Subject: New AC servomotor for our belt axes

We build small machine axes and sell them from a catalogue to workshops and small machine builders. We need an AC servomotor of our own for the belt-driven range, about 600 a year, all in one size. It should be a middle-priced product, not the cheapest.

It must give 4 Nm continuously at 3,000 rpm in air of 40 °C, and 15 Nm for short accelerations. Our amplifiers supply 400 V three-phase and 12 A at peak. They read a two-pole resolver (7 V, 10 kHz) and a DIN 44082 thermistor. Our cables end in M23 plugs, six-pole for power and twelve-pole for signals. No holding brake is needed.

The motor bolts to an aluminium plate about 230 mm square, and there is no cooling air or water. The plate takes a DIN 42677 flange, 90 mm square, with an 80 j6 pilot 3 mm high and four 7 mm holes on a 100 mm circle. The M6 bolts go in from the motor's side. The pulley needs a plain 19 k6 shaft end, 40 mm long, with an M6 centre thread.

The belt pulls with 600 N at the middle of the shaft end, and up to 150 N may push the shaft into the motor. The bearings should last 20,000 hours at full speed under the belt pull. Customers must be able to change them without disconnecting any winding or cable lead.

Behind the mounting face we have 205 mm, sockets included. On one side the motor may stand 45 mm outside the flange's square, and on the other three not at all. It should weigh no more than 6 kg, because one person fits it overhead. The workshops are dusty, with some splashing, so we need IP54.

We are a small motor-winding and machining shop. Our press makes only one piece a stroke, and we assemble by hand in small batches.

The designer's answer:

### What the belt and the duty ask for

4 Nm at 3,000 rpm is 4 × 314 = 1.26 kW. The belt pulls 20 mm in front of the mounting face. I place the bearing centres 17 and 137 mm behind it, 120 mm apart:

- front bearing: 600 × 157 / 120 = 785 N
- rear bearing: 600 × 37 / 120 = 185 N

### Filling a 90 mm square

Torque grows with the iron and copper inside the flange's outline, and the heat has to leave through the skin and the plate. Both favour a lamination stack that is itself the housing. The body is a row of five sections: front shield 23 mm, ring 13, stack 80, ring 13 and rear shield 37. The rings house the end windings. Four M5 x 120 screws run from the front shield into the rear ring.

| Choice | Taken | Alternative | Why it loses |
|---|---|---|---|
| Housing | Stack 89 mm square, exposed | 82 mm round stack in a tube with a 4 mm wall | With the same 4.2 mm least yoke, the winding room in each slot falls from 124 to 92 mm² |
| Winding | 12 teeth, one coil on each, 10 poles | 30 slots, coils spanning several teeth | Tooth pitch at the bore is only 5 mm, and crossing end turns need longer rings |
| Stack length | 80 mm | 60 mm | Same torque needs 4/3 of the current; copper loss rises from about 52 to 74 W, with a quarter less skin |
| Centring | Rings finished true to the stator's bore | Shields located by pins alone | Pin holes have 0.15 mm of side play, against an air gap of 0.5 |

The corners are cut back to 29 mm from the axis, so an M6 head on the 100 mm circle clears the walls by 1.4 mm. The rear sections keep their corners, because their own screws stand there. The bolts therefore need an angled key from the side.

### Torque from 50 turns a tooth

The rotor is 47 mm across in a 48 mm bore. Rated shear at its surface is 4 / (2 × 139 cm³) = 14 kPa. Each coil has 50 turns of 0.75 mm wire, and four coils in series make a phase. I estimate 93 V per 1,000 rpm, so 279 V at full speed, and 1.54 Nm per ampere.

Rated torque then takes 4 / 1.54 = 2.6 A cold, and I allow 2.9 A for warm magnets and iron drag. The 15 Nm peak would take 9.7 A cold, and I allow 10.6 for saturation. A hot phase has about 2.07 ohm, so 2.9 A loses 3 × 2.9² × 2.07 = 52 W. With iron and friction I expect some 100 W in all and a winding at about 112 °C, against thermistors that trip at 130 °C. A heat run must confirm this.

With warm magnets, 44 turns of 0.8 mm wire would give only about 14 Nm from 12 A. 15 Nm needs at least 44 × 15 / 14 = 47.1 turns, and 50 leave 6% for the teeth's deeper saturation. In 0.75 mm wire they hold the same 22 mm² of copper, so the loss is no higher. The warm peak then takes about 12 × 47.1 / 50 = 11.3 A. More turns also need more voltage at full speed, so a hot motor must still pull 15 Nm from 12 A on the 400 V amplifier.

Ten poles at 50 turns a second give 250 Hz. The stator sheets are therefore 0.35 mm; 0.5 mm would double their eddy loss. The rotor's flux is steady, so its sheets are 0.5 mm.

A 0.3 mm glass bandage holds the magnets. Each pulls outward with 0.0104 kg × 0.0217 m × 314² = 22 N, which puts only about 3 MPa into the tape; cured glass banding bears several hundred.

### Holding the shaft when warm

The front bearing, a 6204, is the fixed one. Its aluminium seat is 0.02 mm tight when cold, but a 70 K rise opens it by 47 × 11e-6 × 70 = 0.036 mm against the steel ring. A shrink fit alone would let the ring creep, so a retainer clamps it.

The rear 6202 slides against a 200 N wave spring. That exceeds the 150 N thrust until the spring's gap grows by 1.1 × 50 / 200 = 0.28 mm. Two bearings, each up to 0.12 mm narrow, can take 0.24 of it, so the other tolerances must be worked out, and a shim added if the thrust could shift the shaft by the front bearing's play. An O-ring in the seat resists creep.

- Front life: load 0.56 × 785 + 2 × 200 = 840 N; (13,500 / 840)³ million turns is about 23,000 h.
- Rear life: load 0.56 × 185 + 1.7 × 200 = 444 N; (7,800 / 444)³ gives about 30,000 h.

The belt bends the shaft most in the middle of the front bearing: 600 × 37 / 785 mm³ = 28 MPa. The 19 mm circlip groove just in front is the sharper notch and sees 600 × 30 / 673 mm³ = 27 MPa, with 11 MPa of shear at 15 Nm. Tripled for the notch, they make √(81² + 3 × 33²) = 99 MPa, against some 250 MPa that C45 bears in rotating bending.

### Keeping 400 V off the metal

Outside the slots, the winding's live parts keep 3 mm from earthed metal, through air and along surfaces. The slot liners stand 3 mm out of the stack at each end. The terminal pins end 3.6 mm from the rear shield. A rear spigot reaching 2.2 mm inward would touch the connection board, so here the ring carries the rim and the shield the recess.

### Pieces for 600 motors

| Piece | Material | Process and what it asks |
|---|---|---|
| Shields | Aluminium 6061-T6 | Square bar, turned from both ends, milled |
| Rings | Aluminium 6061-T6 | Thick tube, turned and milled; seats finished on the stator |
| Cover | Aluminium 6061-T6 | Round bar, turned and milled |
| Stator, rotor sheets | M270-35A, M400-50A | Stamped; a die each, as the press makes one piece a stroke |
| End insulators | PA6-GF30 V0 | Moulded; 1° draft, cored bridges |
| Liners, wedges | Class F polyester laminate | Laser-cut, folded hot |
| Shaft | Steel C45 | Turned, keyway milled, seats ground |
| Retainer | 11SMnPb30 | Turned, drilled, blackened |
| Balancing discs | Aluminium 7075-T6 | Turned; pressed on 0.06 mm tight |
| Connection board | FR4 | Etched, with buried heavy copper |

Bearings, magnets, resolver, thermistors, M23 sockets, pins, springs, seals and screws are bought.

### Leads without a plug in the heat

The board links 24 coil ends into three phases and a star. Three phase leads pass through one window of the rear shield and the thermistor leads through another. The resolver's six leads start in the wiring room. All are crimped to contacts in the M23 inserts, with spare length to draw an insert out. Earth ends on its own M4 screw.

### Building it and opening it again

1. Stack and weld the sheets, fit the insulation, wind, solder the board on and impregnate.
2. Bond the rings on, finish them on a mandrel in the stator's bore and pin them. Fit the rear shield.
3. Build and balance the rotor, press the front bearing on and shrink the front shield over it at 80 °C. Fit the rear bearing.
4. Guide the rotor in at both ends against the magnets' pull, and tighten the tie screws.
5. Fit and zero the resolver, then the sockets, inserts, earth lug and cover.

For new bearings, remove the cover, the resolver's nut and clamps, and the tie screws. Lay the resolver aside on its leads, as its seat takes the rear guide, and draw the rotor out forward. The front shield comes off its bearing warm, once the retainer's screws are out, and the bearing leaves the shaft after its circlip. No lead is disconnected, but the resolver must be zeroed again.

### Check against the brief

| Target | Verdict |
|---|---|
| 4 Nm at 3,000 rpm, 40 °C, no cooling air | To be tested; about 18 K in hand by estimate |
| 15 Nm peak from 12 A | To be tested hot on the 400 V amplifier; about 11.3 A when warm by estimate |
| 400 V, resolver, thermistor, M23 plugs | Met: 3 mm to earthed metal, 7 V 10 kHz, DIN 44082, 6 and 12 poles |
| Flange, pilot, shaft end | Met: 90 mm square, four 7 mm holes on 100; 80 j6 x 3; 19 k6 x 40 with M6 |
| M6 bolts from the motor's side | Met, with an angled key only |
| 600 N and 150 N, 20,000 h | Life met by calculation, 23,000 h at the front; grease life depends on the heat run, and preload under 150 N on the gap's tolerances |
| Bearing change without disconnecting leads | Met: every lead stays joined at both ends |
| 205 mm behind the face | Met, 184 |
| 45 mm outside the square, one side only | Met, 40 |
| 6 kg | Met by estimate, about 5; the stator sheets are 2.1 |
| IP54 | To be tested; the shaft leaves through a 0.5 mm gap with only the bearing's seal behind it, and if that leaks, the 32 mm seat must get a lip seal, which isn't in the model yet |
| Middle price | Not costed, which must be done before release; bar stock saves casting tools but makes much swarf |

design.py (build123d, millimetres) builds the pieces and their assembly, and ends with product, the parts list, where each made piece names the folder of its shop programs. Its other words: bodies: what moves as one, the first standing still; joins: how the copies of a body hold; joints: a tree, each at 0 in the pose drawn; flexible: thin and springy; cables: drawn only; order: each copy with the way it comes from, and how far; show: about six seconds of the product at work; stands: false if it is held, hung or bolted down; mounted: what a wall, door or bench holds; part_of: the larger machine; in_place: wound, tied or threaded where it sits; yearly: how many are made in a year; spec: the ratings, loads, sizes and flows of such a product; drives: what moves each axis; tools: tool points with their payload; tolerances: datums, sizes and fits that matter, by piece. Part 1 of 2:

FILE: design.py
"""AC servomotor, 90 mm flange: 12 slots, 10 poles, resolver, no brake; 4 Nm at 3,000 rpm on a 400 V drive.

Pieces are drawn with Z along the shaft toward the rear and Y up. A station is a distance behind the flange face.
"""
import math

from build123d import *


# ---- Body sections
FRAME = 90
HALF = FRAME / 2
FRONT_SHIELD_L, RING_L, STACK_L, REAR_SHIELD_L = 23, 13, 80, 37
STACK_AT = FRONT_SHIELD_L + RING_L
STACK_END = STACK_AT + STACK_L
REAR_SHIELD_AT = STACK_END + RING_L
BODY_END = REAR_SHIELD_AT + REAR_SHIELD_L
RELIEF, RELIEF_R, RELIEF_EDGE_R = 29, 6, 1  # corner reliefs for the mounting bolts
REAR_CORNER_D, REAR_BEVEL = 116, 5.5
LEAD = 0.5  # lead-in chamfers
SLIP = 0.07  # play of spigots, off the male part

# ---- Flange, DIN 42677
FLANGE_T, FLANGE_CORNER_D = 9, 120
PILOT_D, PILOT_H = 80, 3  # j6
BOLT_PCD, BOLT_HOLE_D = 100, 7
DISH_D, DISH_FLOOR_D, DISH_FLOOR, DISH_BLEND = 72, 65, 2, 3
SEAL_SEAT_D, SEAL_FLOOR, SHAFT_HOLE_D = 32, 7, 21  # the seat also takes the optional 20 x 32 lip seal
CLIP_ROOM_D, CLIP_ROOM_AT = 30, 8.2  # for the shaft's circlip

# ---- Tie screws and roll pins
TIE_X, TIE_Y, TIE_D, TIE_L, TIE_HOLE_D = -40, 25, 5, 120, 5.5
TIE_POCKET_W, TIE_POCKET_DEPTH = 10, 7
LOCK_WASHERS = {4: (7, 1.2), 5: (8.8, 1.6)}  # DIN 7980: thread: (outside, thickness)
TIE_HEAD_AT = TIE_POCKET_DEPTH - LOCK_WASHERS[TIE_D][1]
DOWEL_D, DOWEL_L, DOWEL_WALL, DOWEL_IN_STACK = 4, 20, 0.8, 4  # ISO 8752
DOWEL_HOLE_D, DOWEL_HOLE_DEPTH = 4.3, 4  # in the shields

# ---- Inside of the front shield and the rings
RING_BORE, SPIGOT_L, SPIGOT_BORE = 82, 2.2, 78
RIM_D, RIM_L, RIM_SEAT_DEPTH = 86, 2.2, 2.5
FRONT_BEARING = (20, 47, 14, 28.6, 7.94)  # 6204: bore, outside, width, inner ring's land, ball
FRONT_BEARING_AT = 10
FRONT_BEARING_END = FRONT_BEARING_AT + FRONT_BEARING[2]
GREASE_ROOM_D, GREASE_ROOM_AT = 41, 9.3
FRONT_BORE_D, HUB_END = FRONT_BEARING[1] - 0.02, 22.4  # N6: the shield is shrunk on at 80 C
RETAINER_D, RETAINER_T, RETAINER_DRAW = 66, 2.9, 0.2  # its screws draw it into the gap, so that its lip squeezes even the narrowest outer ring
DRAW_FACE_TOL = 0.02  # plus or minus, on the faces that set this gap
RETAINER_AT = HUB_END + RETAINER_DRAW
RETAINER_PCD, RETAINER_SCREW_D, RETAINER_SCREW_L, RETAINER_HOLE_D, RETAINER_SINK_D = 57, 3, 8, 3.4, 6.72  # ISO 10642
SHAFT_CLIP_T, SHAFT_GROOVE_D, SHAFT_GROOVE_W = 1.2, 19, 1.3  # DIN 471, 20
FRONT_POCKET_ANGLES = range(0, 360, 60)
FRONT_POCKET_R, FRONT_POCKET_W, FRONT_POCKET_ARC, FRONT_POCKET_FLOOR = 33, 11, 30, 7

# ---- Inside of the rear shield, from its front face
REAR_BEARING = (15, 35, 11, 21.4, 5.95)  # 6202
REAR_SEAT_D = REAR_BEARING[1] + 0.01  # the outer ring slides
WAVE_OD, WAVE_ID, WAVE_T, WAVE_GAP, WAVES = 34.6, 27.8, 0.46, 1.5, 4
SEAT_RING, SEAT_GROOVE_D, SEAT_GROOVE_W, SEAT_GROOVE_AT = (35, 1.5), 37.4, 2, 7  # an O-ring keeps it from creeping round
WAVE_BITE = 0.2  # the spring stands this far into the ring that it presses
REAR_SEAT_FLOOR = RIM_SEAT_DEPTH + REAR_BEARING[2] + WAVE_GAP
WALL_HOLE_D, RESOLVER_FLOOR, RESOLVER_SEAT_D = 27, 16.5, 36.85
DECK, ROOM_D = 22, 74
WINDOW_R, WINDOW_W, WINDOW_ARC, WINDOW_FLOOR = 29.5, 14, 26, 6
POWER_ANGLE, SIGNAL_ANGLE = 120, 60  # the two windows
BLIND_ANGLES = (0, 240, 300)
SHIELD_SCREW_PCD, SHIELD_SCREW_D, SHIELD_SCREW_L, SHIELD_SCREW_HOLE_D = 100, 4, 35, 4.5
SHIELD_BORE_D, SHIELD_BORE_DEPTH = 8, 9
EARTH_AT, EARTH_D, EARTH_L, LUG_T = (-30, 0), 4, 8, 0.8

# ---- Tapped blind holes: diameter: (tap drill, thread depth, drilled depth)
TAPPED = {2.5: (2.05, 5.7, 6.4), 3: (2.5, 6.4, 7.3), 4: (3.3, 8.3, 9.5), 6: (5, 16, 20)}
DRILL_POINT = 118

# ---- Cover
COVER_D, COVER_T, COVER_WALL, COVER_SPIGOT_L, COVER_HOLLOW_D = 88, 3, 2, 5, 67
COVER_PCD, COVER_SCREW_D, COVER_SCREW_L, COVER_HOLE_D = 81, 3, 8, 3.4
COVER_RING = (70, 1.5)
COVER_GROOVE_D, COVER_GROOVE_W, COVER_GROOVE_AT = 71.6, 2, -3.5
PRY_W, PRY_H, PRY_R = 6, 1, 42  # two notches under the rim take a blade

# ---- Stator
STATOR_SHEET = 0.35  # thin, for low iron loss at 250 Hz
STATOR_COUNT = int(STACK_L / STATOR_SHEET)
STATOR_PITCH = (STACK_L - STATOR_SHEET) / (STATOR_COUNT - 1)  # a sheet and its varnish
STACK_W = 89
SEAM_OFFSET, GROOVE_W, GROOVE_DEPTH, GROOVE_R = 20, 4.2, 1.2, 0.3
SEAM_H, RIPPLES, RIPPLE_D, RIPPLE_TILT = 0.65, 25, 5.5, 10
SLOTS, STATOR_BORE = 12, 48
TOOTH_W, SHOE, SLOT_FLOOR, SLOT_R = 6.4, 26.6, 38, 0.5  # SHOE and SLOT_FLOOR lie along the tooth
SLOT_MOUTH_W, SLOT_MOUTH_END = 2.6, 25.2
HALF_PITCH = 180 / SLOTS
PEG_R, PEG_D, PEG_L, PEG_HOLE_D = 39.8, 1.6, 2.5, 1.8  # small and far out, so that the holes don't choke the teeth's roots

# ---- Winding, from the stack's face
# Live parts keep 3 mm from earthed metal, through air and along surfaces (400 V, IEC 60664-1).
INSULATOR_D, INSULATOR_BORE, INSULATOR_T = 81.4, 48.4, 1.5
BRIDGE_H, BRIDGE_R, ROOT_R, INNER_WALL_H, OUTER_WALL_H, DRAFT = 3.7, 0.7, 0.4, 6.9, 9.2, 1
KEY_R, KEY_L, KEY_W, KEY_H = 39.4, 1.8, 3, 1  # on the outer wall: it clocks the board
FILM_T, LINER_LIP, LINER_OUT, WEDGE_LAP = 0.25, 2.5, 3, 1.9  # the wedge's wings lap over the liner's lips
FILM_L = STACK_L + 2 * LINER_OUT
WIRE_D, NEEDLE_GAP, COIL_FROM, COIL_TO, CROWN_INNER, CROWN_OUTER = 0.75, 1.8, 27.2, 37.5, 6.4, 8.2
PIN_D, PIN_L, PIN_DEPTH, PIN_U, PIN_V = 1.2, 8, 3, 25.3, 3
BOARD_D, BOARD_BORE, BOARD_T, PIN_HOLE_D = 81, 45, 1.6, 1.5
BOARD_AT = STACK_END + OUTER_WALL_H
BOARD_TOP = BOARD_AT + BOARD_T
PHASE_R, PHASE_HOLE_D = 31, 1.6  # pads for the phase leads: V lies over its own coil, U and W over the gaps beside it
PTC_ANGLES = (315, 15, 75)  # between two coils of V, of W and of U
PTC_D, PTC_L, PTC_END, PTC_Z, PTC_TILT = 3, 7, 34.5, 5.7, 2
PTC_NOTCH_W, PTC_NOTCH_R, NOTCH_CORNER_R = 5, 36.5, 0.5  # the thermistors' leads pass the board's edge

# ---- Rotor
ROTOR_SHEET = 0.5
ROTOR_COUNT = round(STACK_L / ROTOR_SHEET)
POLES, CORE_D, CORE_BORE = 10, 40.4, 20.12
RIB_W, RIB_H = 1.6, 0.8
HUB_R, YOKE_R, SPOKE_W, CORE_WINDOW_R = 12.4, 16.2, 2, 0.8
KEYWAY_W, KEYWAY_DEPTH, TONGUE_W, TONGUE_TIP = 5, 2, 4.9, 8.3
MAGNET_T, MAGNET_L, MAGNET_GLUE, MAGNET_GAP = 3, 39.5, 0.03, 2
MAGNET_ROWS = (STACK_AT, STACK_END - MAGNET_L)  # each row stops on its disc, and the stack's tolerance lies between them
BANDAGE_D = 47
DISC_D, DISC_T, FRONT_DISC_BORE, REAR_DISC_BORE = 46, 3, 21, 20  # the front disc passes freely over the core seat
DISC_GRIP = 0.06  # the discs keep their grip when hot

# ---- Shaft
SHAFT_END_D, SHAFT_END_L = 19, 40  # DIN 748, k6
CENTRE_THREAD, CENTRE_D = 6, 8  # DIN 332
K5 = 0.01  # the shaft end and the bearing seats stand this much over size
COLLAR_D, DISC_SEAT_D, CORE_SEAT_D, NECK_D = 25, FRONT_DISC_BORE + DISC_GRIP, REAR_DISC_BORE + DISC_GRIP, 19
COLLAR_END = STACK_AT - DISC_T
CORE_SEAT_END = STACK_END + DISC_T + 1
REAR_BEARING_AT = REAR_SHIELD_AT + RIM_SEAT_DEPTH
NUT_D, NUT_PITCH, NUT_H, NUT_AF, NUT_RELIEF_D, NUT_RELIEF_W = 8, 0.75, 4, 13, 6.8, 1.6
TAIL_CENTRE_D = 3

# ---- Resolver, size 15, and its clamps
RESOLVER_D, RESOLVER_BODY_D, RESOLVER_FLANGE_L, RESOLVER_L = 36.83, 33.5, 6.5, 16
RESOLVER_GAP_D, RESOLVER_ROTOR_D, RESOLVER_BORE, RESOLVER_SHAFT_D = 20.6, 20, 9.52, 9.5
RESOLVER_AT = REAR_SHIELD_AT + RESOLVER_FLOOR
RESOLVER_END = RESOLVER_AT + RESOLVER_L
SHAFT_TAIL = RESOLVER_END + NUT_H + 0.5
OUTLET_ANGLE, OUTLET_Z, OUTLET_END, OUTLET_PITCH = 225, 8.5, 18.5, 1.2  # the grommet of its six leads
CLAMP_R, CLAMP_D, CLAMP_T, CLAMP_SCREW_D, CLAMP_SCREW_L, CLAMP_ANGLES = 21.5, 9, 3.5, 3, 8, (30, 150, 270)
CLAMP_HEEL = 2.2  # the heel begins this far outside the screw

# ---- M23 angled receptacles: Z up from the seat, Y toward the mouth
RECEPTACLE_X, RECEPTACLE_AT = 14, 148
BASE_W, BASE_T, BASE_R, BASE_PITCH, BASE_SCREW_D, BASE_SCREW_L = 25, 3, 2.6, 19.8, 2.5, 8
SWIVEL_D, SWIVEL_H, COLUMN_D = 23.2, 10, 22.6
BARREL_D, BARREL_Z, BARREL_END = 24, 27.5, 24
NOSE_FLANK, NOSE_R = 11.5, 8.5  # the front screws' heads pass the flanks
CREST_Z, CREST_W, CREST_END, SCALLOP_R, SCALLOP_RUN = 40, 10, 20, 2.6, 4
PARTING_W, PARTING_H = 0.4, 0.15  # the die's seam along the barrel
LUG_FROM, LUG_TO, LUG_H, LUG_W = 14.4, 15.4, 13, 3
SLEEVE_D, SLEEVE_END = 23, 36  # M23 x 1
LEAD_HOLE_D, LEAD_HOLE_DEPTH, PASSAGE_D = 15, 16.5, 12.6
SLEEVE_AT, SLEEVE_SEAT_D, SLEEVE_BORE, INSERT_D, INSERT_AT, INSERT_L = 16, 20.5, 20, 17, 18, 9
INSERT_KEY_W, INSERT_KEY_H = 2, 0.8
CONTACT_AT, CONTACT_END, POWER_CONTACT_D, SIGNAL_CONTACT_D = 16.5, 34, 2, 1
BASE_RING, BASE_GROOVE_DEPTH, BASE_GROOVE_W = (17, 1.5), 1.15, 2.1

# ---- Leads: outside diameters, and their bends' radius in diameters
POWER_LEAD_D, RESOLVER_LEAD_D, PTC_LEAD_D, LEAD_BEND = 1.8, 0.9, 1.2, 3

UP = (Align.CENTER, Align.CENTER, Align.MIN)


def turned(point, angle):
    """A point of the XY plane, turned about the origin."""
    c, s = math.cos(math.radians(angle)), math.sin(math.radians(angle))
    return (point[0] * c - point[1] * s, point[0] * s + point[1] * c, *point[2:])


def circle_of(radius, count, start=0):
    return [turned((radius, 0), start + 360 * k / count) for k in range(count)]


def rounded(corners):
    """A face from corners (x, y) or (x, y, radius)."""
    face = Face(Wire.make_polygon([c[:2] for c in corners]))
    for radius in {c[2] for c in corners if len(c) > 2}:
        spots = [Vector(c[:2]) for c in corners if c[2:] == (radius,)]
        face = face.fillet_2d(radius, [v for v in face.vertices() if any((Vector(v) - s).length < 1e-6 for s in spots)])
    return face if face.normal_at().Z > 0 else -face


def half_section(points):
    """The face to revolve about Z, from (diameter, z) or (diameter, z, radius) points."""
    return Plane.XZ * rounded([(d / 2, *rest) for d, *rest in points])


def blind_hole(d, depth, tap_drill=None, drilled=None):
    """The room of a drilled, or drilled and tapped, hole that goes down from z = 0."""
    core, floor = tap_drill or d, drilled or depth
    step = [(core, -depth), (core, -floor)] if tap_drill else []
    point = core / 2 / math.tan(math.radians(DRILL_POINT / 2))
    return Solid.revolve(half_section([(0, 0), (d, 0), (d, -depth), *step, (0, -floor - point)]), 360, Axis.Z)


def tapped_hole(d):
    tap_drill, depth, drilled = TAPPED[d]
    return blind_hole(d, depth, tap_drill, drilled)


QUARTERS = (0, 90, 180, 270)
BOLTS = circle_of(BOLT_PCD / 2, 4, 45)
TIES = [turned((TIE_X, TIE_Y), a) for a in QUARTERS]
DOWELS = [turned((-TIE_X, TIE_Y), a) for a in QUARTERS[2:]]  # a quarter turn apart: rings and shields fit the stack one way only
RETAINER_SCREWS = circle_of(RETAINER_PCD / 2, 3, 30)
SHIELD_SCREWS = circle_of(SHIELD_SCREW_PCD / 2, 4, 45)
COVER_SCREWS = circle_of(COVER_PCD / 2, 4, 45)
CLAMPS = [turned((CLAMP_R, 0), a) for a in CLAMP_ANGLES]
BASE_SCREWS = [turned((BASE_PITCH / 2, BASE_PITCH / 2), a) for a in QUARTERS]
TEETH = [2 * HALF_PITCH * k for k in range(SLOTS)]
PEGS = circle_of(PEG_R, 4, -90)[:3]  # three of four: an insulator fits one way only
PINS = [turned((PIN_U, v), a) for a in TEETH for v in (-PIN_V, PIN_V)]
PHASE_PADS = [turned((PHASE_R, 0), POWER_ANGLE + k * HALF_PITCH) for k in (-1, 0, 1)]
POWER_CONTACTS = circle_of(4.5, 6)
SIGNAL_CONTACTS = circle_of(5, 9, 90) + circle_of(1.9, 3, 90)


def relieved_square(width, grooves=False):
    """Corners of the body's section, with its four reliefs and, on the stack, the weld grooves."""
    h, side = width / 2, []
    for y in (-SEAM_OFFSET, SEAM_OFFSET) if grooves else ():
        low, high, floor = y - GROOVE_W / 2, y + GROOVE_W / 2, h - GROOVE_DEPTH
        side += [(h, low, GROOVE_R), (floor, low, GROOVE_R), (floor, high, GROOVE_R), (h, high, GROOVE_R)]
    side += [(h, RELIEF, RELIEF_EDGE_R), (RELIEF, RELIEF, RELIEF_R), (RELIEF, h, RELIEF_EDGE_R)]
    return [turned(p, a) for a in QUARTERS for p in side]


def slot_corners(inner):
    """A slot about the X axis: `inner` is the upper side's way from the mouth to the tooth's flank."""
    floor = turned((SLOT_FLOOR, -TOOTH_W / 2, SLOT_R), HALF_PITCH)
    upper = [(STATOR_BORE / 2 - 1, SLOT_MOUTH_W / 2), *inner, floor]
    return [(p[0], -p[1], *p[2:]) for p in upper] + [(SLOT_FLOOR / math.cos(math.radians(HALF_PITCH)), 0, SLOT_R)] + upper[::-1]


SHOE_CORNER = turned((SHOE, -TOOTH_W / 2, SLOT_R), HALF_PITCH)
WALL_MOUTH = (SHOE - SLOT_MOUTH_W / 2 * math.sin(math.radians(HALF_PITCH))) / math.cos(math.radians(HALF_PITCH))
STEEL_SLOT = slot_corners([(SLOT_MOUTH_END, SLOT_MOUTH_W / 2, GROOVE_R), SHOE_CORNER])
PLASTIC_SLOT = slot_corners([(WALL_MOUTH, SLOT_MOUTH_W / 2), SHOE_CORNER])


def arc_slot(radius, width, arc, angle):
    """A round-ended pocket along a circle."""
    with BuildSketch() as slot:
        with BuildLine():
            middle = CenterArc((0, 0), radius, angle - arc / 2, arc)
        SlotArc(middle, width)
    return slot.sketch


# ---- Turned contours, as (diameter, z)
FRONT_SHIELD_FACE = [(DISH_D, -PILOT_H), (PILOT_D - 2 * LEAD, -PILOT_H), (PILOT_D, LEAD - PILOT_H), (PILOT_D, 0), (FLANGE_CORNER_D, 0)]
FRONT_SHIELD_DISH = [(DISH_D, -PILOT_H), (DISH_FLOOR_D, DISH_FLOOR, DISH_BLEND), (SEAL_SEAT_D + 0.6, DISH_FLOOR), (SEAL_SEAT_D, DISH_FLOOR + 0.3), (SEAL_SEAT_D, SEAL_FLOOR), (SHAFT_HOLE_D, SEAL_FLOOR)]
SPIGOT_END = FRONT_SHIELD_L + SPIGOT_L
FRONT_SHIELD_BACK = [(RING_BORE - SLIP - 0.6, SPIGOT_END), (RING_BORE - SLIP, SPIGOT_END - 0.3), (RING_BORE - SLIP, FRONT_SHIELD_L), (FLANGE_CORNER_D, FRONT_SHIELD_L)]
FRONT_SHIELD_BORE = [(SPIGOT_BORE + 2 * LEAD, SPIGOT_END), (SPIGOT_BORE, SPIGOT_END - LEAD), (SPIGOT_BORE, HUB_END), (FRONT_BORE_D + 2 * LEAD, HUB_END), (FRONT_BORE_D, HUB_END - LEAD), (FRONT_BORE_D, FRONT_BEARING_AT),
                     (GREASE_ROOM_D, FRONT_BEARING_AT), (GREASE_ROOM_D, GREASE_ROOM_AT), (CLIP_ROOM_D, GREASE_ROOM_AT), (CLIP_ROOM_D, CLIP_ROOM_AT), (SHAFT_HOLE_D, CLIP_ROOM_AT)]
RETAINER_PILOT_D, RETAINER_LIP = FRONT_BEARING[1] + 0.2, FRONT_BEARING_END - RETAINER_AT
RETAINER_BORE = [(RETAINER_PILOT_D + 0.6, 0), (RETAINER_PILOT_D, 0.3), (RETAINER_PILOT_D, RETAINER_LIP), (GREASE_ROOM_D, RETAINER_LIP), (GREASE_ROOM_D, RETAINER_T)]
RETAINER_EDGE = [(RETAINER_D - 2 * LEAD, RETAINER_T), (RETAINER_D, RETAINER_T - LEAD)]
REAR_RING_BACK = [(RIM_D - SLIP - 2 * LEAD, RING_L + RIM_L), (RIM_D - SLIP, RING_L + RIM_L - LEAD), (RIM_D - SLIP, RING_L), (REAR_CORNER_D, RING_L)]
REAR_RING_FACE = [(REAR_CORNER_D - 2 * REAR_BEVEL, 0), (REAR_CORNER_D, REAR_BEVEL)]
REAR_SHIELD_BORE = [(RIM_D + 0.6, 0), (RIM_D, 0.3), (RIM_D, RIM_SEAT_DEPTH), (REAR_SEAT_D + 2 * LEAD, RIM_SEAT_DEPTH), (REAR_SEAT_D, RIM_SEAT_DEPTH + LEAD), (REAR_SEAT_D, REAR_SEAT_FLOOR), (WALL_HOLE_D, REAR_SEAT_FLOOR)]
REAR_SHIELD_ROOM = [(ROOM_D + 1, REAR_SHIELD_L), (ROOM_D, REAR_SHIELD_L - 1), (ROOM_D, DECK), (RESOLVER_SEAT_D + 2 * LEAD, DECK), (RESOLVER_SEAT_D, DECK - LEAD), (RESOLVER_SEAT_D, RESOLVER_FLOOR), (WALL_HOLE_D, RESOLVER_FLOOR)]
COVER_SPIGOT = [(ROOM_D - 0.1 - 2 * LEAD, -COVER_SPIGOT_L), (ROOM_D - 0.1, LEAD - COVER_SPIGOT_L), (ROOM_D - 0.1, 0), (COVER_D, 0)]
COVER_FACE = [(COVER_D - 2 * LEAD, COVER_T), (COVER_D, COVER_T - LEAD)]
END_SEAT_D, FRONT_SEAT_D, REAR_JOURNAL_D = SHAFT_END_D + K5, FRONT_BEARING[0] + K5, REAR_BEARING[0] + K5
SHAFT_FRONT = [(END_SEAT_D - 2 * LEAD, -SHAFT_END_L), (END_SEAT_D, LEAD - SHAFT_END_L), (END_SEAT_D, 0), (FRONT_SEAT_D - 0.6, 0), (FRONT_SEAT_D, 0.3), (FRONT_SEAT_D, FRONT_BEARING_END),
               (COLLAR_D - 2 * LEAD, FRONT_BEARING_END), (COLLAR_D, FRONT_BEARING_END + LEAD), (COLLAR_D, COLLAR_END)]
SHAFT_REAR = [(NUT_D - 2 * LEAD, SHAFT_TAIL), (NUT_D, SHAFT_TAIL - LEAD), (NUT_D, RESOLVER_END - NUT_RELIEF_W), (RESOLVER_SHAFT_D - 0.6, RESOLVER_END - NUT_RELIEF_W), (RESOLVER_SHAFT_D, RESOLVER_END - NUT_RELIEF_W - 0.3), (RESOLVER_SHAFT_D, RESOLVER_AT),
              (REAR_JOURNAL_D - 2 * LEAD, RESOLVER_AT), (REAR_JOURNAL_D, RESOLVER_AT - LEAD), (REAR_JOURNAL_D, REAR_BEARING_AT), (NECK_D, REAR_BEARING_AT), (NECK_D, CORE_SEAT_END + 1), (CORE_SEAT_D, CORE_SEAT_END),
              (CORE_SEAT_D, STACK_AT), (DISC_SEAT_D - 0.6, STACK_AT), (DISC_SEAT_D, STACK_AT - LEAD), (DISC_SEAT_D, COLLAR_END), (COLLAR_D, COLLAR_END)]


def bore_with_leads(d, length):
    return [(d + 2 * LEAD, length), (d, length - LEAD), (d, LEAD), (d + 2 * LEAD, 0)]


def band(inner_d, outer_d, z, width):
    """The section of a ring or a groove."""
    return half_section([(inner_d, z), (outer_d, z), (outer_d, z + width), (inner_d, z + width)])


# ======================================================================== Housing
def make_front_shield():
    """Flange, pilot and fixed bearing's seat."""
    pockets = [arc_slot(FRONT_POCKET_R, FRONT_POCKET_W, FRONT_POCKET_ARC, a) for a in FRONT_POCKET_ANGLES]
    with BuildPart() as part:
        revolve(half_section(FRONT_SHIELD_FACE + FRONT_SHIELD_BACK[::-1] + FRONT_SHIELD_BORE + FRONT_SHIELD_DISH[:0:-1]), Axis.Z)
        Box(FRAME, FRAME, 2 * SPIGOT_END, mode=Mode.INTERSECT)
        with BuildSketch(Plane.XY.offset(FLANGE_T)):
            Circle(FLANGE_CORNER_D)
            add(rounded(relieved_square(FRAME)), mode=Mode.SUBTRACT)
        extrude(amount=FRONT_SHIELD_L, mode=Mode.SUBTRACT)
        with BuildSketch():
            with PolarLocations(0, 4):
                with Locations((TIE_X - TIE_POCKET_W / 2, TIE_Y)):
                    SlotCenterToCenter(TIE_POCKET_W, TIE_POCKET_W)
        extrude(amount=TIE_POCKET_DEPTH, mode=Mode.SUBTRACT)
        with Locations(*BOLTS):
            Cylinder(BOLT_HOLE_D / 2, FLANGE_T, align=UP, mode=Mode.SUBTRACT)
        with Locations(*TIES):
            Cylinder(TIE_HOLE_D / 2, FRONT_SHIELD_L, align=UP, mode=Mode.SUBTRACT)
        with Locations(*[(*p, FRONT_SHIELD_L) for p in DOWELS]):
            add(blind_hole(DOWEL_HOLE_D, DOWEL_HOLE_DEPTH), mode=Mode.SUBTRACT)
        with Locations(*[(*p, HUB_END) for p in RETAINER_SCREWS]):
            add(tapped_hole(RETAINER_SCREW_D), mode=Mode.SUBTRACT)
        with BuildSketch(Plane.XY.offset(FRONT_POCKET_FLOOR)):  # pockets between six ribs
            add(pockets)
        extrude(amount=SPIGOT_END, mode=Mode.SUBTRACT)
    return part.part


def make_bearing_retainer():
    """Clamps the fixed bearing's outer ring against its shoulder; a driver reaches its screws alongside the rotor"""
    with BuildPart() as part:
        revolve(half_section([*RETAINER_BORE, *RETAINER_EDGE, (RETAINER_D, 0)]), Axis.Z)
        with Locations(*[(*p, RETAINER_T) for p in RETAINER_SCREWS]):
            CounterSinkHole(RETAINER_HOLE_D / 2, RETAINER_SINK_D / 2, counter_sink_angle=90)
    return part.part


def make_front_ring():
    """Houses the front end winding and centres the front shield; bore and joint face are finished true to the stator's bore."""
    with BuildPart() as part:
        with BuildSketch():
            add(rounded(relieved_square(FRAME)))
            with Locations(*TIES):
                Circle(TIE_HOLE_D / 2, mode=Mode.SUBTRACT)
            with Locations(*DOWELS):
                Circle(DOWEL_D / 2, mode=Mode.SUBTRACT)
        extrude(amount=RING_L)
        revolve(half_section([(0, 0), (0, RING_L), *bore_with_leads(RING_BORE, RING_L)]), Axis.Z, mode=Mode.SUBTRACT)
    return part.part


def make_rear_ring():
    """Houses the rear end winding, takes the tie screws and centres the rear shield; rim and joint face are finished true to the stator's bore."""
    with BuildPart() as part:
        revolve(half_section(REAR_RING_FACE + REAR_RING_BACK[::-1] + bore_with_leads(RING_BORE, RING_L + RIM_L)), Axis.Z)
        Box(FRAME, FRAME, 2 * RING_L, align=UP, mode=Mode.INTERSECT)
        with Locations(*TIES):
            Cylinder(TIE_D / 2, RING_L, align=UP, mode=Mode.SUBTRACT)
        with Locations(*DOWELS):
            Cylinder(DOWEL_D / 2, RING_L, align=UP, mode=Mode.SUBTRACT)
        with Locations(*[(*p, RING_L) for p in SHIELD_SCREWS]):
            add(tapped_hole(SHIELD_SCREW_D), mode=Mode.SUBTRACT)
    return part.part


def make_rear_shield():
    """Floating bearing's seat, resolver seat, wiring room and the receptacles' pad."""
    windows = [arc_slot(WINDOW_R, WINDOW_W, WINDOW_ARC, a) for a in (POWER_ANGLE, SIGNAL_ANGLE)]
    pockets = [arc_slot(WINDOW_R, WINDOW_W, WINDOW_ARC, a) for a in BLIND_ANGLES]
    pads = [Plane((x, HALF, RECEPTACLE_AT - REAR_SHIELD_AT), x_dir=(1, 0, 0), z_dir=(0, 1, 0)) for x in (-RECEPTACLE_X, RECEPTACLE_X)]
    with BuildPart() as part:
        revolve(half_section([(REAR_CORNER_D, REAR_SHIELD_L), (REAR_CORNER_D, 0), *REAR_SHIELD_BORE, *REAR_SHIELD_ROOM[::-1]]), Axis.Z)
        revolve(band(WALL_HOLE_D, SEAT_GROOVE_D, SEAT_GROOVE_AT, SEAT_GROOVE_W), Axis.Z, mode=Mode.SUBTRACT)
        Box(FRAME, FRAME, REAR_SHIELD_L, align=UP, mode=Mode.INTERSECT)
        with BuildSketch():
            add(windows)
        extrude(amount=DECK, mode=Mode.SUBTRACT)
        with BuildSketch(Plane.XY.offset(WINDOW_FLOOR)):
            add(pockets)
        extrude(amount=DECK, mode=Mode.SUBTRACT)
        with Locations(*[(*p, REAR_SHIELD_L) for p in SHIELD_SCREWS]):
            CounterBoreHole(SHIELD_SCREW_HOLE_D / 2, SHIELD_BORE_D / 2, SHIELD_BORE_DEPTH)
        with Locations(*[(*p, REAR_SHIELD_L) for p in COVER_SCREWS], *[(*p, DECK) for p in CLAMPS]):
            add(tapped_hole(COVER_SCREW_D), mode=Mode.SUBTRACT)
        with Locations((*EARTH_AT, DECK)):
            add(tapped_hole(EARTH_D), mode=Mode.SUBTRACT)
        with Locations(*[Pos(*p) * Rot(180, 0, 0) for p in DOWELS]):
            add(blind_hole(DOWEL_HOLE_D, DOWEL_HOLE_DEPTH), mode=Mode.SUBTRACT)
        with Locations(*pads):
            Cylinder(LEAD_HOLE_D / 2, 2 * LEAD_HOLE_DEPTH, mode=Mode.SUBTRACT)
            with Locations(*BASE_SCREWS):
                add(tapped_hole(BASE_SCREW_D), mode=Mode.SUBTRACT)
    return part.part


def make_cover():
    """Closes the wiring room, with an O-ring on its spigot"""
    floor = COVER_T - COVER_WALL
    with BuildPart() as part:
        revolve(half_section([(0, floor), (COVER_HOLLOW_D, floor), (COVER_HOLLOW_D, -COVER_SPIGOT_L), *COVER_SPIGOT, *COVER_FACE[::-1], (0, COVER_T)]), Axis.Z)
        revolve(band(COVER_GROOVE_D, ROOM_D, COVER_GROOVE_AT, COVER_GROOVE_W), Axis.Z, mode=Mode.SUBTRACT)
        with Locations(*COVER_SCREWS):
            Cylinder(COVER_HOLE_D / 2, COVER_T, align=UP, mode=Mode.SUBTRACT)
        with BuildSketch():
            with PolarLocations(PRY_R + PRY_W / 2, 2):
                SlotCenterToCenter(PRY_W, PRY_W)
        extrude(amount=PRY_H, mode=Mode.SUBTRACT)
    return part.part


# ======================================================================== Stator
def make_stator_lamination():
    """The stack is the motor's skin: its edge carries the reliefs and the weld grooves."""
    with BuildPart() as part:
        with BuildSketch():
            add(rounded(relieved_square(STACK_W, grooves=True)))
            Circle(STATOR_BORE / 2, mode=Mode.SUBTRACT)
            with PolarLocations(0, SLOTS, HALF_PITCH):
                add(rounded(STEEL_SLOT), mode=Mode.SUBTRACT)
            for spots, d in ((TIES, TIE_HOLE_D), (DOWELS, DOWEL_D), (PEGS, PEG_HOLE_D)):
                with Locations(*spots):
                    Circle(d / 2, mode=Mode.SUBTRACT)
        extrude(amount=STATOR_SHEET)
    return part.part


def make_weld_seam():
    """A rippled TIG bead on the floor of its groove: X outward, Z along the stack."""
    pitch = STACK_L / RIPPLES
    with BuildPart() as part:
        with Locations(*[Pos(SEAM_H - 1, 0, pitch * k) * Rot(0, 90 - RIPPLE_TILT, 0) for k in range(RIPPLES + 1)]):
            Cylinder(RIPPLE_D / 2, 2)
        Box(GROOVE_DEPTH, GROOVE_W - 2 * GROOVE_R, STACK_L, align=(Align.MIN, Align.CENTER, Align.MIN), mode=Mode.INTERSECT)
    return part.part


def make_end_insulator():
    """Lies on the stack's face and guides the end turns; the rear one holds the terminal pins"""
    slope = math.tan(math.radians(DRAFT))
    with BuildPart() as part:
        with BuildSketch():
            Circle(INSULATOR_D / 2)
            Circle(INSULATOR_BORE / 2, mode=Mode.SUBTRACT)
            with PolarLocations(0, SLOTS, HALF_PITCH):
                add(rounded(PLASTIC_SLOT), mode=Mode.SUBTRACT)
        extrude(amount=INSULATOR_T)
        rise = OUTER_WALL_H - INSULATOR_T
        with Locations((0, 0, INSULATOR_T)):
            outer_wall = Cone(INSULATOR_D / 2, INSULATOR_D / 2 - rise * slope, rise, align=UP, mode=Mode.PRIVATE)
        with BuildSketch(Plane.XY.offset(INSULATOR_T)) as winding_room:
            RegularPolygon(SLOT_FLOOR, SLOTS, major_radius=False, rotation=HALF_PITCH)
        add(outer_wall - extrude(winding_room.sketch, rise, taper=-DRAFT, mode=Mode.PRIVATE))
        with BuildSketch(Plane.XY.offset(INSULATOR_T)) as shoe:
            mouth, corner = (turned((x, -SLOT_MOUTH_W / 2), HALF_PITCH) for x in (STATOR_BORE / 2 - 1, WALL_MOUTH))
            Polygon((mouth[0], -mouth[1]), (corner[0], -corner[1]), corner, mouth, align=None)
            Circle(INSULATOR_BORE / 2, mode=Mode.SUBTRACT)
        inner_wall = extrude(shoe.sketch, INNER_WALL_H - INSULATOR_T, taper=DRAFT, mode=Mode.PRIVATE)
        with BuildSketch(Plane.YZ.offset(SHOE - 1)) as crown:
            add(rounded([(-TOOTH_W / 2, 0), (TOOTH_W / 2, 0), (TOOTH_W / 2, BRIDGE_H, BRIDGE_R), (-TOOTH_W / 2, BRIDGE_H, BRIDGE_R)]))
        bridge = extrude(crown.sketch, SLOT_FLOOR - SHOE + 2, mode=Mode.PRIVATE)
        with PolarLocations(0, SLOTS):
            add([inner_wall, bridge])
        roots = part.edges().filter_by_position(Axis.Z, BRIDGE_H - 0.01, BRIDGE_H + 0.01).filter_by(lambda e: e.length < TOOTH_W)
        fillet(roots, ROOT_R)
        with BuildSketch() as cores:  # the bridges are cored from below
            with PolarLocations((SHOE + SLOT_FLOOR) / 2, SLOTS):
                SlotOverall(SLOT_FLOOR - SHOE, TOOTH_W - 2 * INSULATOR_T)
        extrude(cores.sketch, BRIDGE_H - INSULATOR_T, taper=DRAFT, mode=Mode.SUBTRACT)
        with BuildSketch(Plane.XY.offset(OUTER_WALL_H)) as key:
            with Locations((KEY_R, 0)):
                RectangleRounded(KEY_L, KEY_W, NOTCH_CORNER_R)
        extrude(key.sketch, KEY_H, taper=DRAFT)
        with Locations(*[(*p, INNER_WALL_H - PIN_DEPTH) for p in PINS]):
            Cylinder(PIN_D / 2, PIN_DEPTH, align=UP, mode=Mode.SUBTRACT)
        with Locations(*[(*p, -PEG_L) for p in PEGS]):
            Cone(PEG_D / 2 - 0.15, PEG_D / 2, PEG_L, align=UP)
    return part.part


def liner_corners(inset):
    """The liner's outer (inset 0) or inner face, from lip to lip, about the X axis."""
    r, flank = SLOT_R - inset, inset + TOOTH_W / 2
    upper = [turned(p, HALF_PITCH) for p in ((SHOE + inset, -TOOTH_W / 2 - LINER_LIP), (SHOE + inset, -flank, r), (SLOT_FLOOR - inset, -flank, r))]
    return [(p[0], -p[1], *p[2:]) for p in upper] + [((SLOT_FLOOR - inset) / math.cos(math.radians(HALF_PITCH)), 0, r)] + upper[::-1]


def make_slot_liner():
    """Class F film between coils and steel, with a cuff beyond each end of the stack"""
    with BuildPart() as part:
        with BuildSketch():
            add(rounded(liner_corners(0) + liner_corners(FILM_T)[::-1]))
        extrude(amount=FILM_L)
    return part.part


WEDGE_HALF = NEEDLE_GAP / 2 * math.cos(math.radians(HALF_PITCH))
WEDGE_FOLD = COIL_TO + LEAD


def wedge_corners(inset):
    """One side of the wedge, from its wing's edge to its fold: the face toward the coil (inset 0), or the other."""
    u, y = SHOE + 2 * FILM_T - inset, WEDGE_HALF - inset
    knee = (u - y * math.sin(math.radians(HALF_PITCH))) / math.cos(math.radians(HALF_PITCH))
    return [turned((u, WEDGE_LAP - LINER_LIP - TOOTH_W / 2), HALF_PITCH), (knee, y, FILM_T + inset), (WEDGE_FOLD, y)]


def make_slot_wedge():
    """Folded film, pushed in after winding: its wings shut the slot's mouth, and its two legs part the coils"""
    with BuildPart() as part:
        with BuildSketch():
            with Locations((WEDGE_FOLD, 0)):
                Circle(WEDGE_HALF)
                Circle(WEDGE_HALF - FILM_T, mode=Mode.SUBTRACT)
                Rectangle(NEEDLE_GAP, NEEDLE_GAP, align=(Align.MAX, Align.CENTER), mode=Mode.SUBTRACT)
            for side in (-1, 1):
                add(rounded([(x, side * y, *radius) for x, y, *radius in wedge_corners(0) + wedge_corners(FILM_T)[::-1]]))
        extrude(amount=FILM_L)
    return part.part


def make_coil():
    """50 turns round the tooth on the X axis, with both ends wrapped on their pins. Neighbours are wound in opposite senses; the turns are one solid"""
    wrap_z = STACK_L + INNER_WALL_H + 0.1
    with BuildPart() as part:
        for u, crown in ((COIL_FROM, CROWN_INNER), (COIL_TO, CROWN_OUTER)):
            half = u * math.tan(math.radians(HALF_PITCH)) - NEEDLE_GAP / 2
            with BuildSketch(Plane.YZ.offset(u)):
                with Locations((0, STACK_L / 2)):
                    RectangleRounded(2 * half, STACK_L + 2 * crown, crown - LINER_OUT)
        loft()
        with BuildSketch(Plane.YZ):
            with Locations((0, STACK_L / 2)):
                RectangleRounded(TOOTH_W + 2 * FILM_T, STACK_L + 2 * BRIDGE_H, BRIDGE_R)
        extrude(amount=SLOT_FLOOR, mode=Mode.SUBTRACT)
        for v in (-PIN_V, PIN_V):
            with BuildLine() as tail:
                FilletPolyline((COIL_FROM + 2, v, wrap_z - 2), (COIL_FROM + 2, v, wrap_z + 0.6), (PIN_U, v, wrap_z + 0.6), radius=1)
            with BuildSketch(Plane(tail.line @ 0, z_dir=(0, 0, 1))):
                Circle(WIRE_D / 2)
            sweep(path=tail.line)
            with Locations((PIN_U, v, wrap_z)):
                Cylinder(PIN_D / 2 + WIRE_D, 2 * WIRE_D, align=UP)
                Cylinder(PIN_D / 2, 2 * WIRE_D, align=UP, mode=Mode.SUBTRACT)
    return part.part


def make_pin(d, length):
    """Terminal pin or contact, without the knurl or barb that holds it in the plastic"""
    with BuildPart() as part:
        Cylinder(d / 2, length, align=UP)
        chamfer(part.edges().filter_by(GeomType.CIRCLE), 0.2)
    return part.part


def make_roll_pin():
    """ISO 8752, squeezed from 4.5 to its hole's size: it clocks a shield, and carries the earth across a ring's bond"""
    with BuildPart() as part:
        bore = DOWEL_D - 2 * DOWEL_WALL
        revolve(half_section([(bore, 0), (DOWEL_D - 0.6, 0), (DOWEL_D, 0.8), (DOWEL_D, DOWEL_L - 0.8), (DOWEL_D - 0.6, DOWEL_L), (bore, DOWEL_L)]), Axis.Z, 350)
    return part.part


BOARD_NOTCHES = [(0, KEY_R - KEY_L / 2 - 0.3, KEY_W + 0.4), *((a, PTC_NOTCH_R, PTC_NOTCH_W) for a in PTC_ANGLES)]  # angle, floor, width


def make_connection_board():
    """Joins the 24 coil ends into a star, and carries nothing of the sensor circuit"""
    with BuildPart() as part:
        with BuildSketch():
            Circle(BOARD_D / 2)
            Circle(BOARD_BORE / 2, mode=Mode.SUBTRACT)
            for spots, d in ((PINS, PIN_HOLE_D), (PHASE_PADS, PHASE_HOLE_D)):
                with Locations(*spots):
                    Circle(d / 2, mode=Mode.SUBTRACT)
            for angle, floor, width in BOARD_NOTCHES:
                with PolarLocations(floor + width / 2, 1, angle):
                    RectangleRounded(width, width, NOTCH_CORNER_R, mode=Mode.SUBTRACT)
        extrude(amount=BOARD_T)
    return part.part


def make_thermistor():
    """One bead of the triplet in its double sleeve, along X from its leads' end; it is bedded between two coil ends"""
    with BuildPart() as part:
        with Locations((-PTC_L / 2, 0)):
            Cylinder(PTC_D / 2, PTC_L, rotation=(0, 90, 0))
        fillet(part.edges().filter_by(GeomType.CIRCLE), 0.4)
    return part.part


# ======================================================================== Rotor
def make_shaft():
    centre_depth = CENTRE_D / 2 / math.tan(math.radians(30))
    with BuildPart() as part:
        revolve(half_section([(0, -SHAFT_END_L), *SHAFT_FRONT, *SHAFT_REAR[-2::-1], (0, SHAFT_TAIL)]), Axis.Z)
        revolve(band(SHAFT_GROOVE_D, COLLAR_D, FRONT_BEARING_AT - SHAFT_GROOVE_W, SHAFT_GROOVE_W), Axis.Z, mode=Mode.SUBTRACT)
        revolve(band(NUT_RELIEF_D, COLLAR_D, RESOLVER_END - NUT_RELIEF_W, NUT_RELIEF_W), Axis.Z, mode=Mode.SUBTRACT)
        with Locations(Pos(0, 0, -SHAFT_END_L) * Rot(180, 0, 0)):
            add(tapped_hole(CENTRE_THREAD), mode=Mode.SUBTRACT)
        revolve(half_section([(0, -SHAFT_END_L), (CENTRE_D, -SHAFT_END_L), (0, centre_depth - SHAFT_END_L)]), Axis.Z, mode=Mode.SUBTRACT)
        revolve(half_section([(0, SHAFT_TAIL), (TAIL_CENTRE_D, SHAFT_TAIL), (0, SHAFT_TAIL - centre_depth * TAIL_CENTRE_D / CENTRE_D)]), Axis.Z, mode=Mode.SUBTRACT)
        with BuildSketch(Plane.YZ.offset(CORE_SEAT_D / 2 - KEYWAY_DEPTH)):  # keyway for the laminations' tongue, open to the rear
            with Locations((0, (STACK_AT + REAR_BEARING_AT) / 2)):
                SlotCenterToCenter(REAR_BEARING_AT - STACK_AT, KEYWAY_W, rotation=90)
        extrude(amount=2 * KEYWAY_DEPTH, mode=Mode.SUBTRACT)
    return part.part


POLE_ANGLES = [360 * (k + 0.5) / POLES for k in range(POLES)]
CORE_WINDOW = [(x, side * (x * math.tan(math.pi / POLES) - SPOKE_W / 2), CORE_WINDOW_R) for x, side in ((HUB_R, -1), (YOKE_R, -1), (YOKE_R, 1), (HUB_R, 1))]


def make_rotor_lamination():
    """Ten magnet seats between ribs, windows under the poles, and a driving tongue"""
    with BuildPart() as part:
        with BuildSketch():
            Circle(CORE_D / 2)
            with PolarLocations(CORE_D / 2, POLES):
                RectangleRounded(2 * RIB_H, RIB_W, GROOVE_R)
            with PolarLocations(0, POLES, POLE_ANGLES[0]):
                add(rounded(CORE_WINDOW), mode=Mode.SUBTRACT)
            Circle(CORE_BORE / 2, mode=Mode.SUBTRACT)
            with Locations((TONGUE_TIP + 1.25, 0)):
                RectangleRounded(2.5, TONGUE_W, GROOVE_R)
        extrude(amount=ROTOR_SHEET)
    return part.part


def make_magnet():
    """A ground arc about the X axis; north and south face outward in turn"""
    with BuildPart() as part:
        with BuildSketch():
            Circle(CORE_D / 2 + MAGNET_T)
            Circle(CORE_D / 2 + MAGNET_GLUE, mode=Mode.SUBTRACT)
            tip, (x, y) = MAGNET_GAP / 2 / math.sin(math.pi / POLES), turned((CORE_D, 0), POLE_ANGLES[0])
            Polygon((tip, 0), (tip + x, -y), (tip + x, y), align=None, mode=Mode.INTERSECT)
        extrude(amount=MAGNET_L)
    return part.part


def make_bandage():
    """Keeps the magnets on at speed"""
    with BuildPart() as part:
        revolve(band(CORE_D + 2 * MAGNET_T, BANDAGE_D, 0, STACK_L), Axis.Z)
    return part.part


def make_balancing_disc(bore):
    """Pressed on over no more than its own width; it is drawn without the holes that balancing leaves"""
    with BuildPart() as part:
        revolve(half_section([(DISC_D, 0), (DISC_D, DISC_T), *bore_with_leads(bore, DISC_T)]), Axis.Z)
    return part.part


# ======================================================================== Bought parts
def make_inner_ring(bore, outside, width, land, ball):
    """A deep-groove bearing's inner ring, with its raceway."""
    with BuildPart() as part:
        revolve(half_section([(land, 0), (land, width), *bore_with_leads(bore, width)]), Axis.Z)
        with Locations((0, 0, width / 2)):
            Torus((bore + outside) / 4, ball / 2 + 0.02, mode=Mode.SUBTRACT)
    return part.part


def make_outer_ring(bore, outside, width, land, ball):
    """Its outer ring and seals; the row of balls is one ring"""
    with BuildPart() as part:
        revolve(band(bore + outside - land, outside, 0, width), Axis.Z)
        chamfer(part.edges().filter_by(GeomType.CIRCLE).sort_by(SortBy.RADIUS)[-2:], 0.3)
        for z in (0.3, width - 0.9):
            revolve(band(land + 0.1, bore + outside - land, z, 0.6), Axis.Z)
        with Locations((0, 0, width / 2)):
            Torus((bore + outside) / 4, ball / 2)
    return part.part


def make_circlip(groove_d, thickness, width, lug, gap):
    """DIN 471, as fitted, with its gap toward +Y."""
    with BuildPart() as part:
        with BuildSketch():
            with Locations((0, -width / 4)):
                Circle(groove_d / 2 + width * 0.75)
            with Locations(*[turned((groove_d / 2 + lug / 2, 0), 90 + side * math.degrees((gap + lug) / groove_d)) for side in (-1, 1)]):
                Circle(lug / 2 - 0.1)
                Circle(lug / 4, mode=Mode.SUBTRACT)
            Circle(groove_d / 2, mode=Mode.SUBTRACT)
            Rectangle(gap, groove_d, align=(Align.CENTER, Align.MIN), mode=Mode.SUBTRACT)
        extrude(amount=thickness)
    return part.part


def make_wave_spring():
    """Four waves, which preload both bearings toward the flange with more than the rated thrust"""
    steps, rise = 6, WAVE_GAP + WAVE_BITE - WAVE_T
    with BuildPart() as part:
        for half_wave in range(2 * WAVES):
            for k in range(half_wave * steps, (half_wave + 1) * steps + 1):
                with BuildSketch(Plane.XZ.rotated((0, 0, 180 * k / steps / WAVES))):
                    with Locations(((WAVE_OD + WAVE_ID) / 4, WAVE_T / 2 + rise * (1 - math.cos(math.pi * k / steps)) / 2)):
                        Rectangle((WAVE_OD - WAVE_ID) / 2, WAVE_T)
            loft()
    return part.part


def make_resolver_rotor():
    """Turned roughly to the magnets' zero, then clamped between the shaft's shoulder and the nut"""
    with BuildPart() as part:
        revolve(half_section([(RESOLVER_ROTOR_D, 0), (RESOLVER_ROTOR_D, RESOLVER_L), *bore_with_leads(RESOLVER_BORE, RESOLVER_L)]), Axis.Z)
    return part.part


def make_resolver_stator():
    """Servo flange, body and the grommet of its flying leads, which faces +X; it turns 8 degrees each way under its clamps for the fine zero"""
    with BuildPart() as part:
        revolve(half_section([(RESOLVER_GAP_D, 0), (RESOLVER_D - 0.6, 0), (RESOLVER_D, 0.3), (RESOLVER_D, RESOLVER_FLANGE_L), (RESOLVER_BODY_D, RESOLVER_FLANGE_L), (RESOLVER_BODY_D, RESOLVER_L), (RESOLVER_GAP_D, RESOLVER_L)]), Axis.Z)
        with Locations((OUTLET_END, 0, OUTLET_Z)):
            Box(3, 7 * OUTLET_PITCH, 2.4, align=(Align.MAX, Align.CENTER, Align.CENTER))
    return part.part


def make_servo_clamp():
    """A lever: the screw pulls between its heel on the shield and its lip (toward -X) on the resolver's flange"""
    with BuildPart() as part:
        revolve(band(CLAMP_SCREW_D + 0.2, CLAMP_D, 0, CLAMP_T), Axis.Z)
        with Locations((CLAMP_HEEL, 0)):
            Box(CLAMP_D, CLAMP_D, RESOLVER_FLOOR + RESOLVER_FLANGE_L - DECK, align=(Align.MAX, Align.CENTER, Align.MIN), mode=Mode.SUBTRACT)
    return part.part


def make_earth_lug():
    """DIN 46234 ring terminal with its barrel toward +Y, on bare metal"""
    with BuildPart() as part:
        with BuildSketch():
            Circle(4)
            Rectangle(3.6, 10, align=(Align.CENTER, Align.MIN))
            Circle(EARTH_D / 2 + 0.15, mode=Mode.SUBTRACT)
        extrude(amount=LUG_T)
        with Locations((0, 8, 1.8)):
            Cylinder(1.7, 5, rotation=(90, 0, 0))
    return part.part

def make_receptacle():
    """Die-cast elbow on its square base, with a stop lug; the nose's flanks and two scallops let a straight driver reach the four screws. As sold, the elbow swivels on the base; they are one solid"""
    across = Plane.XZ.offset(-BARREL_END)
    flank = NOSE_FLANK * math.sqrt(2)
    with BuildPart() as part:
        with BuildSketch(across):
            with Locations((0, BARREL_Z)):
                Circle(BARREL_D / 2)
        extrude(amount=BARREL_END + flank)
        with Locations((0, BARREL_END / 2, BARREL_Z)):
            Box(BARREL_D + 2 * PARTING_H, BARREL_END, PARTING_W)
        with BuildSketch(Plane.XZ.offset(-CREST_END)):
            Polygon((-CREST_W / 2 - 4.2, CREST_Z - 6), (CREST_W / 2 + 4.2, CREST_Z - 6), (CREST_W / 2, CREST_Z), (-CREST_W / 2, CREST_Z), align=None)
        extrude(amount=CREST_END + flank)
        with BuildSketch():
            add(rounded([(0, -flank, NOSE_R), (flank, 0), (flank, BARREL_END), (-flank, BARREL_END), (-flank, 0)]))
        extrude(amount=CREST_Z, mode=Mode.INTERSECT)
        with BuildSketch():
            floor, back, front = BASE_PITCH / 2 - SCALLOP_R, BASE_PITCH / 2 + SCALLOP_R, BASE_PITCH / 2 - SCALLOP_R
            for side in (-1, 1):
                add(rounded([(side * flank, back), (side * floor, back, SCALLOP_R), (side * floor, front, SCALLOP_R), (side * flank, front - SCALLOP_RUN)]))
        extrude(amount=CREST_Z, mode=Mode.SUBTRACT)
        revolve(half_section([(0, 0), (SWIVEL_D, 0), (SWIVEL_D, SWIVEL_H - 0.4), (COLUMN_D - 0.8, SWIVEL_H), (COLUMN_D, SWIVEL_H + 0.4), (COLUMN_D, BARREL_Z), (0, BARREL_Z)]), Axis.Z)
        with BuildSketch():
            RectangleRounded(BASE_W, BASE_W, BASE_R)
            with Locations(*BASE_SCREWS):
                Circle(BASE_SCREW_D / 2 + 0.1, mode=Mode.SUBTRACT)
        extrude(amount=BASE_T)
        with BuildSketch(Plane.XZ):
            Polygon((-11, 0), (-11, SWIVEL_H - 0.4), (-LUG_FROM, SWIVEL_H - 0.4), (-LUG_FROM, LUG_H), (-LUG_TO, LUG_H), (-LUG_TO, BASE_T), (-BASE_W / 2, 0), align=None)
        extrude(amount=LUG_W / 2, both=True)
        Cylinder(LEAD_HOLE_D / 2, BARREL_Z + PASSAGE_D / 2 + 1, align=UP, mode=Mode.SUBTRACT)
        with Locations(Pos(0, 0, BARREL_Z) * Rot(-90, 0, 0)):
            Cylinder(PASSAGE_D / 2, BARREL_END, align=UP, mode=Mode.SUBTRACT)
            with Locations((0, 0, SLEEVE_AT)):
                Cylinder(SLEEVE_SEAT_D / 2, BARREL_END, align=UP, mode=Mode.SUBTRACT)
        revolve(band(BASE_RING[0] - 0.6, BASE_RING[0] - 0.6 + 2 * BASE_GROOVE_W, 0, BASE_GROOVE_DEPTH), Axis.Z, mode=Mode.SUBTRACT)
    return part.part


def make_receptacle_sleeve():
    """The bright end, along Z from the elbow's axis. Its M23 x 1 thread for the cable plug's nut is drawn plain"""
    with BuildPart() as part:
        revolve(half_section([(INSERT_D - 2, SLEEVE_AT), (SLEEVE_SEAT_D, SLEEVE_AT), (SLEEVE_SEAT_D, BARREL_END), (SLEEVE_D - 1.4, BARREL_END), (SLEEVE_D - 1.4, BARREL_END + 0.8), (SLEEVE_D, BARREL_END + 1.4),
                              (SLEEVE_D, SLEEVE_END - 0.6), (SLEEVE_D - 1.2, SLEEVE_END), (SLEEVE_BORE, SLEEVE_END), (SLEEVE_BORE, INSERT_AT + INSERT_L), (INSERT_D, INSERT_AT + INSERT_L), (INSERT_D, INSERT_AT), (INSERT_D - 2, INSERT_AT)]), Axis.Z)
        with Locations((0, -SLEEVE_BORE / 2, INSERT_AT + INSERT_L)):  # key for the cable's plug
            Box(2, 2, SLEEVE_END - INSERT_AT - INSERT_L - 2, align=UP)
        with Locations((0, -INSERT_D / 2, INSERT_AT)):  # key for the insert
            Box(INSERT_KEY_W, 2 * INSERT_KEY_H, INSERT_L, align=UP)
    return part.part


def make_insert(contacts, d):
    """The keyed plug in which the motor's leads end: their crimped contacts latch into it, and it is pushed into the sleeve from outside"""
    with BuildPart() as part:
        with BuildSketch():
            Circle(INSERT_D / 2)
            with Locations(*contacts):
                Circle(d / 2, mode=Mode.SUBTRACT)
            with Locations((0, -INSERT_D / 2)):
                Rectangle(INSERT_KEY_W + 0.1, 2 * INSERT_KEY_H + 0.1, mode=Mode.SUBTRACT)
        extrude(amount=INSERT_L)
    return part.part


SCREW_HEADS = {("cap", 2.5): (4.5, 2.5, 2), ("cap", 3): (5.5, 3, 2.5), ("cap", 4): (7, 4, 3), ("cap", 5): (8.5, 5, 4), ("button", 3): (5.7, 1.65, 2)}  # across, high, key


def make_screw(kind, d, length):
    """ISO 4762 or ISO 7380; the shank points to -Z."""
    across, high, key = SCREW_HEADS[kind, d]
    top = [(across, 0.9 * high), (across - 0.16 * d, high)] if kind == "cap" else [(across, 0.15 * high), (0.9 * across, 0.45 * high), (0.7 * across, 0.8 * high), (0.45 * across, high)]
    with BuildPart() as part:
        revolve(half_section([(0, -length), (0.76 * d, -length), (d, 0.12 * d - length), (d, 0), (across, 0), *top, (0, high)]), Axis.Z)
        with BuildSketch(Plane.XY.offset(high)):
            RegularPolygon(key / 2, 6, major_radius=False)
        extrude(amount=-0.55 * high, mode=Mode.SUBTRACT)
    return part.part


def make_countersunk_screw(d, length, across, key):
    """ISO 10642, from the top of its head; the shank points to -Z."""
    with BuildPart() as part:
        revolve(half_section([(0, -length), (0.8 * d, -length), (d, 0.1 * d - length), (d, (d - across) / 2), (across, 0), (0, 0)]), Axis.Z)
        with BuildSketch():
            RegularPolygon(key / 2, 6, major_radius=False)
        extrude(amount=-0.44 * d, mode=Mode.SUBTRACT)
    return part.part


def make_lock_washer(d):
    """DIN 7980, pressed flat."""
    outside, thickness = LOCK_WASHERS[d]
    with BuildPart() as part:
        revolve(band(d + 0.1, outside, 0, thickness), Axis.Z, 352)
    return part.part


def make_nut():
    """ISO 4035"""
    with BuildPart() as part:
        with BuildSketch():
            RegularPolygon(NUT_AF / 2, 6, major_radius=False)
        extrude(amount=NUT_H)
        revolve(half_section([(NUT_D, 0), (NUT_AF, 0), (NUT_AF + 2.1, 0.8), (NUT_AF + 2.1, NUT_H - 0.8), (NUT_AF, NUT_H), (NUT_D, NUT_H)]), Axis.Z, mode=Mode.INTERSECT)
    return part.part


def make_o_ring(bore, cord):
    with BuildPart() as part:
        Torus((bore + cord) / 2, cord / 2)
    return part.part


# ======================================================================== Places
MOTOR = Plane((0, 0, HALF), x_dir=(-1, 0, 0), z_dir=(0, 1, 0)).location
FLIP = Rot(180, 0, 0)
PADS = {"power": Pos(RECEPTACLE_X, RECEPTACLE_AT, FRAME), "signal": Pos(-RECEPTACLE_X, RECEPTACLE_AT, FRAME)}
DECK_AT = REAR_SHIELD_AT + DECK
SEAMS = [(a, y) for a in QUARTERS for y in (-SEAM_OFFSET, SEAM_OFFSET)]


def at(station, spot=(0, 0), angle=0):
    """A place on the motor: a station, a spot in the section, and a turn about the shaft."""
    return MOTOR * Rot(0, 0, angle) * Pos(*spot, station)


def mouth(pad, along=0, spot=(0, 0)):
    """A place in a receptacle's barrel, with Z toward the mouth."""
    return PADS[pad] * Pos(0, 0, BARREL_Z) * Rot(-90, 0, 0) * Pos(*spot, along)


if __name__ == "__main__":
    stator_lamination, rotor_lamination, seam = make_stator_lamination(), make_rotor_lamination(), make_weld_seam()
    insulator, liner, coil, pin = make_end_insulator(), make_slot_liner(), make_coil(), make_pin(PIN_D, PIN_L)
    wedge, thermistor, magnet, roll_pin = make_slot_wedge(), make_thermistor(), make_magnet(), make_roll_pin()
    receptacle, sleeve, base_ring = make_receptacle(), make_receptacle_sleeve(), make_o_ring(*BASE_RING)
    power_contact, signal_contact = (make_pin(d, CONTACT_END - CONTACT_AT) for d in (POWER_CONTACT_D, SIGNAL_CONTACT_D))
    tie_screw, lock_washer, clamp = make_screw("cap", TIE_D, TIE_L), make_lock_washer(TIE_D), make_servo_clamp()
    shield_screw, clamp_screw = make_screw("cap", SHIELD_SCREW_D, SHIELD_SCREW_L), make_screw("cap", CLAMP_SCREW_D, CLAMP_SCREW_L)
    base_screw, cover_screw = make_screw("cap", BASE_SCREW_D, BASE_SCREW_L), make_screw("button", COVER_SCREW_D, COVER_SCREW_L)
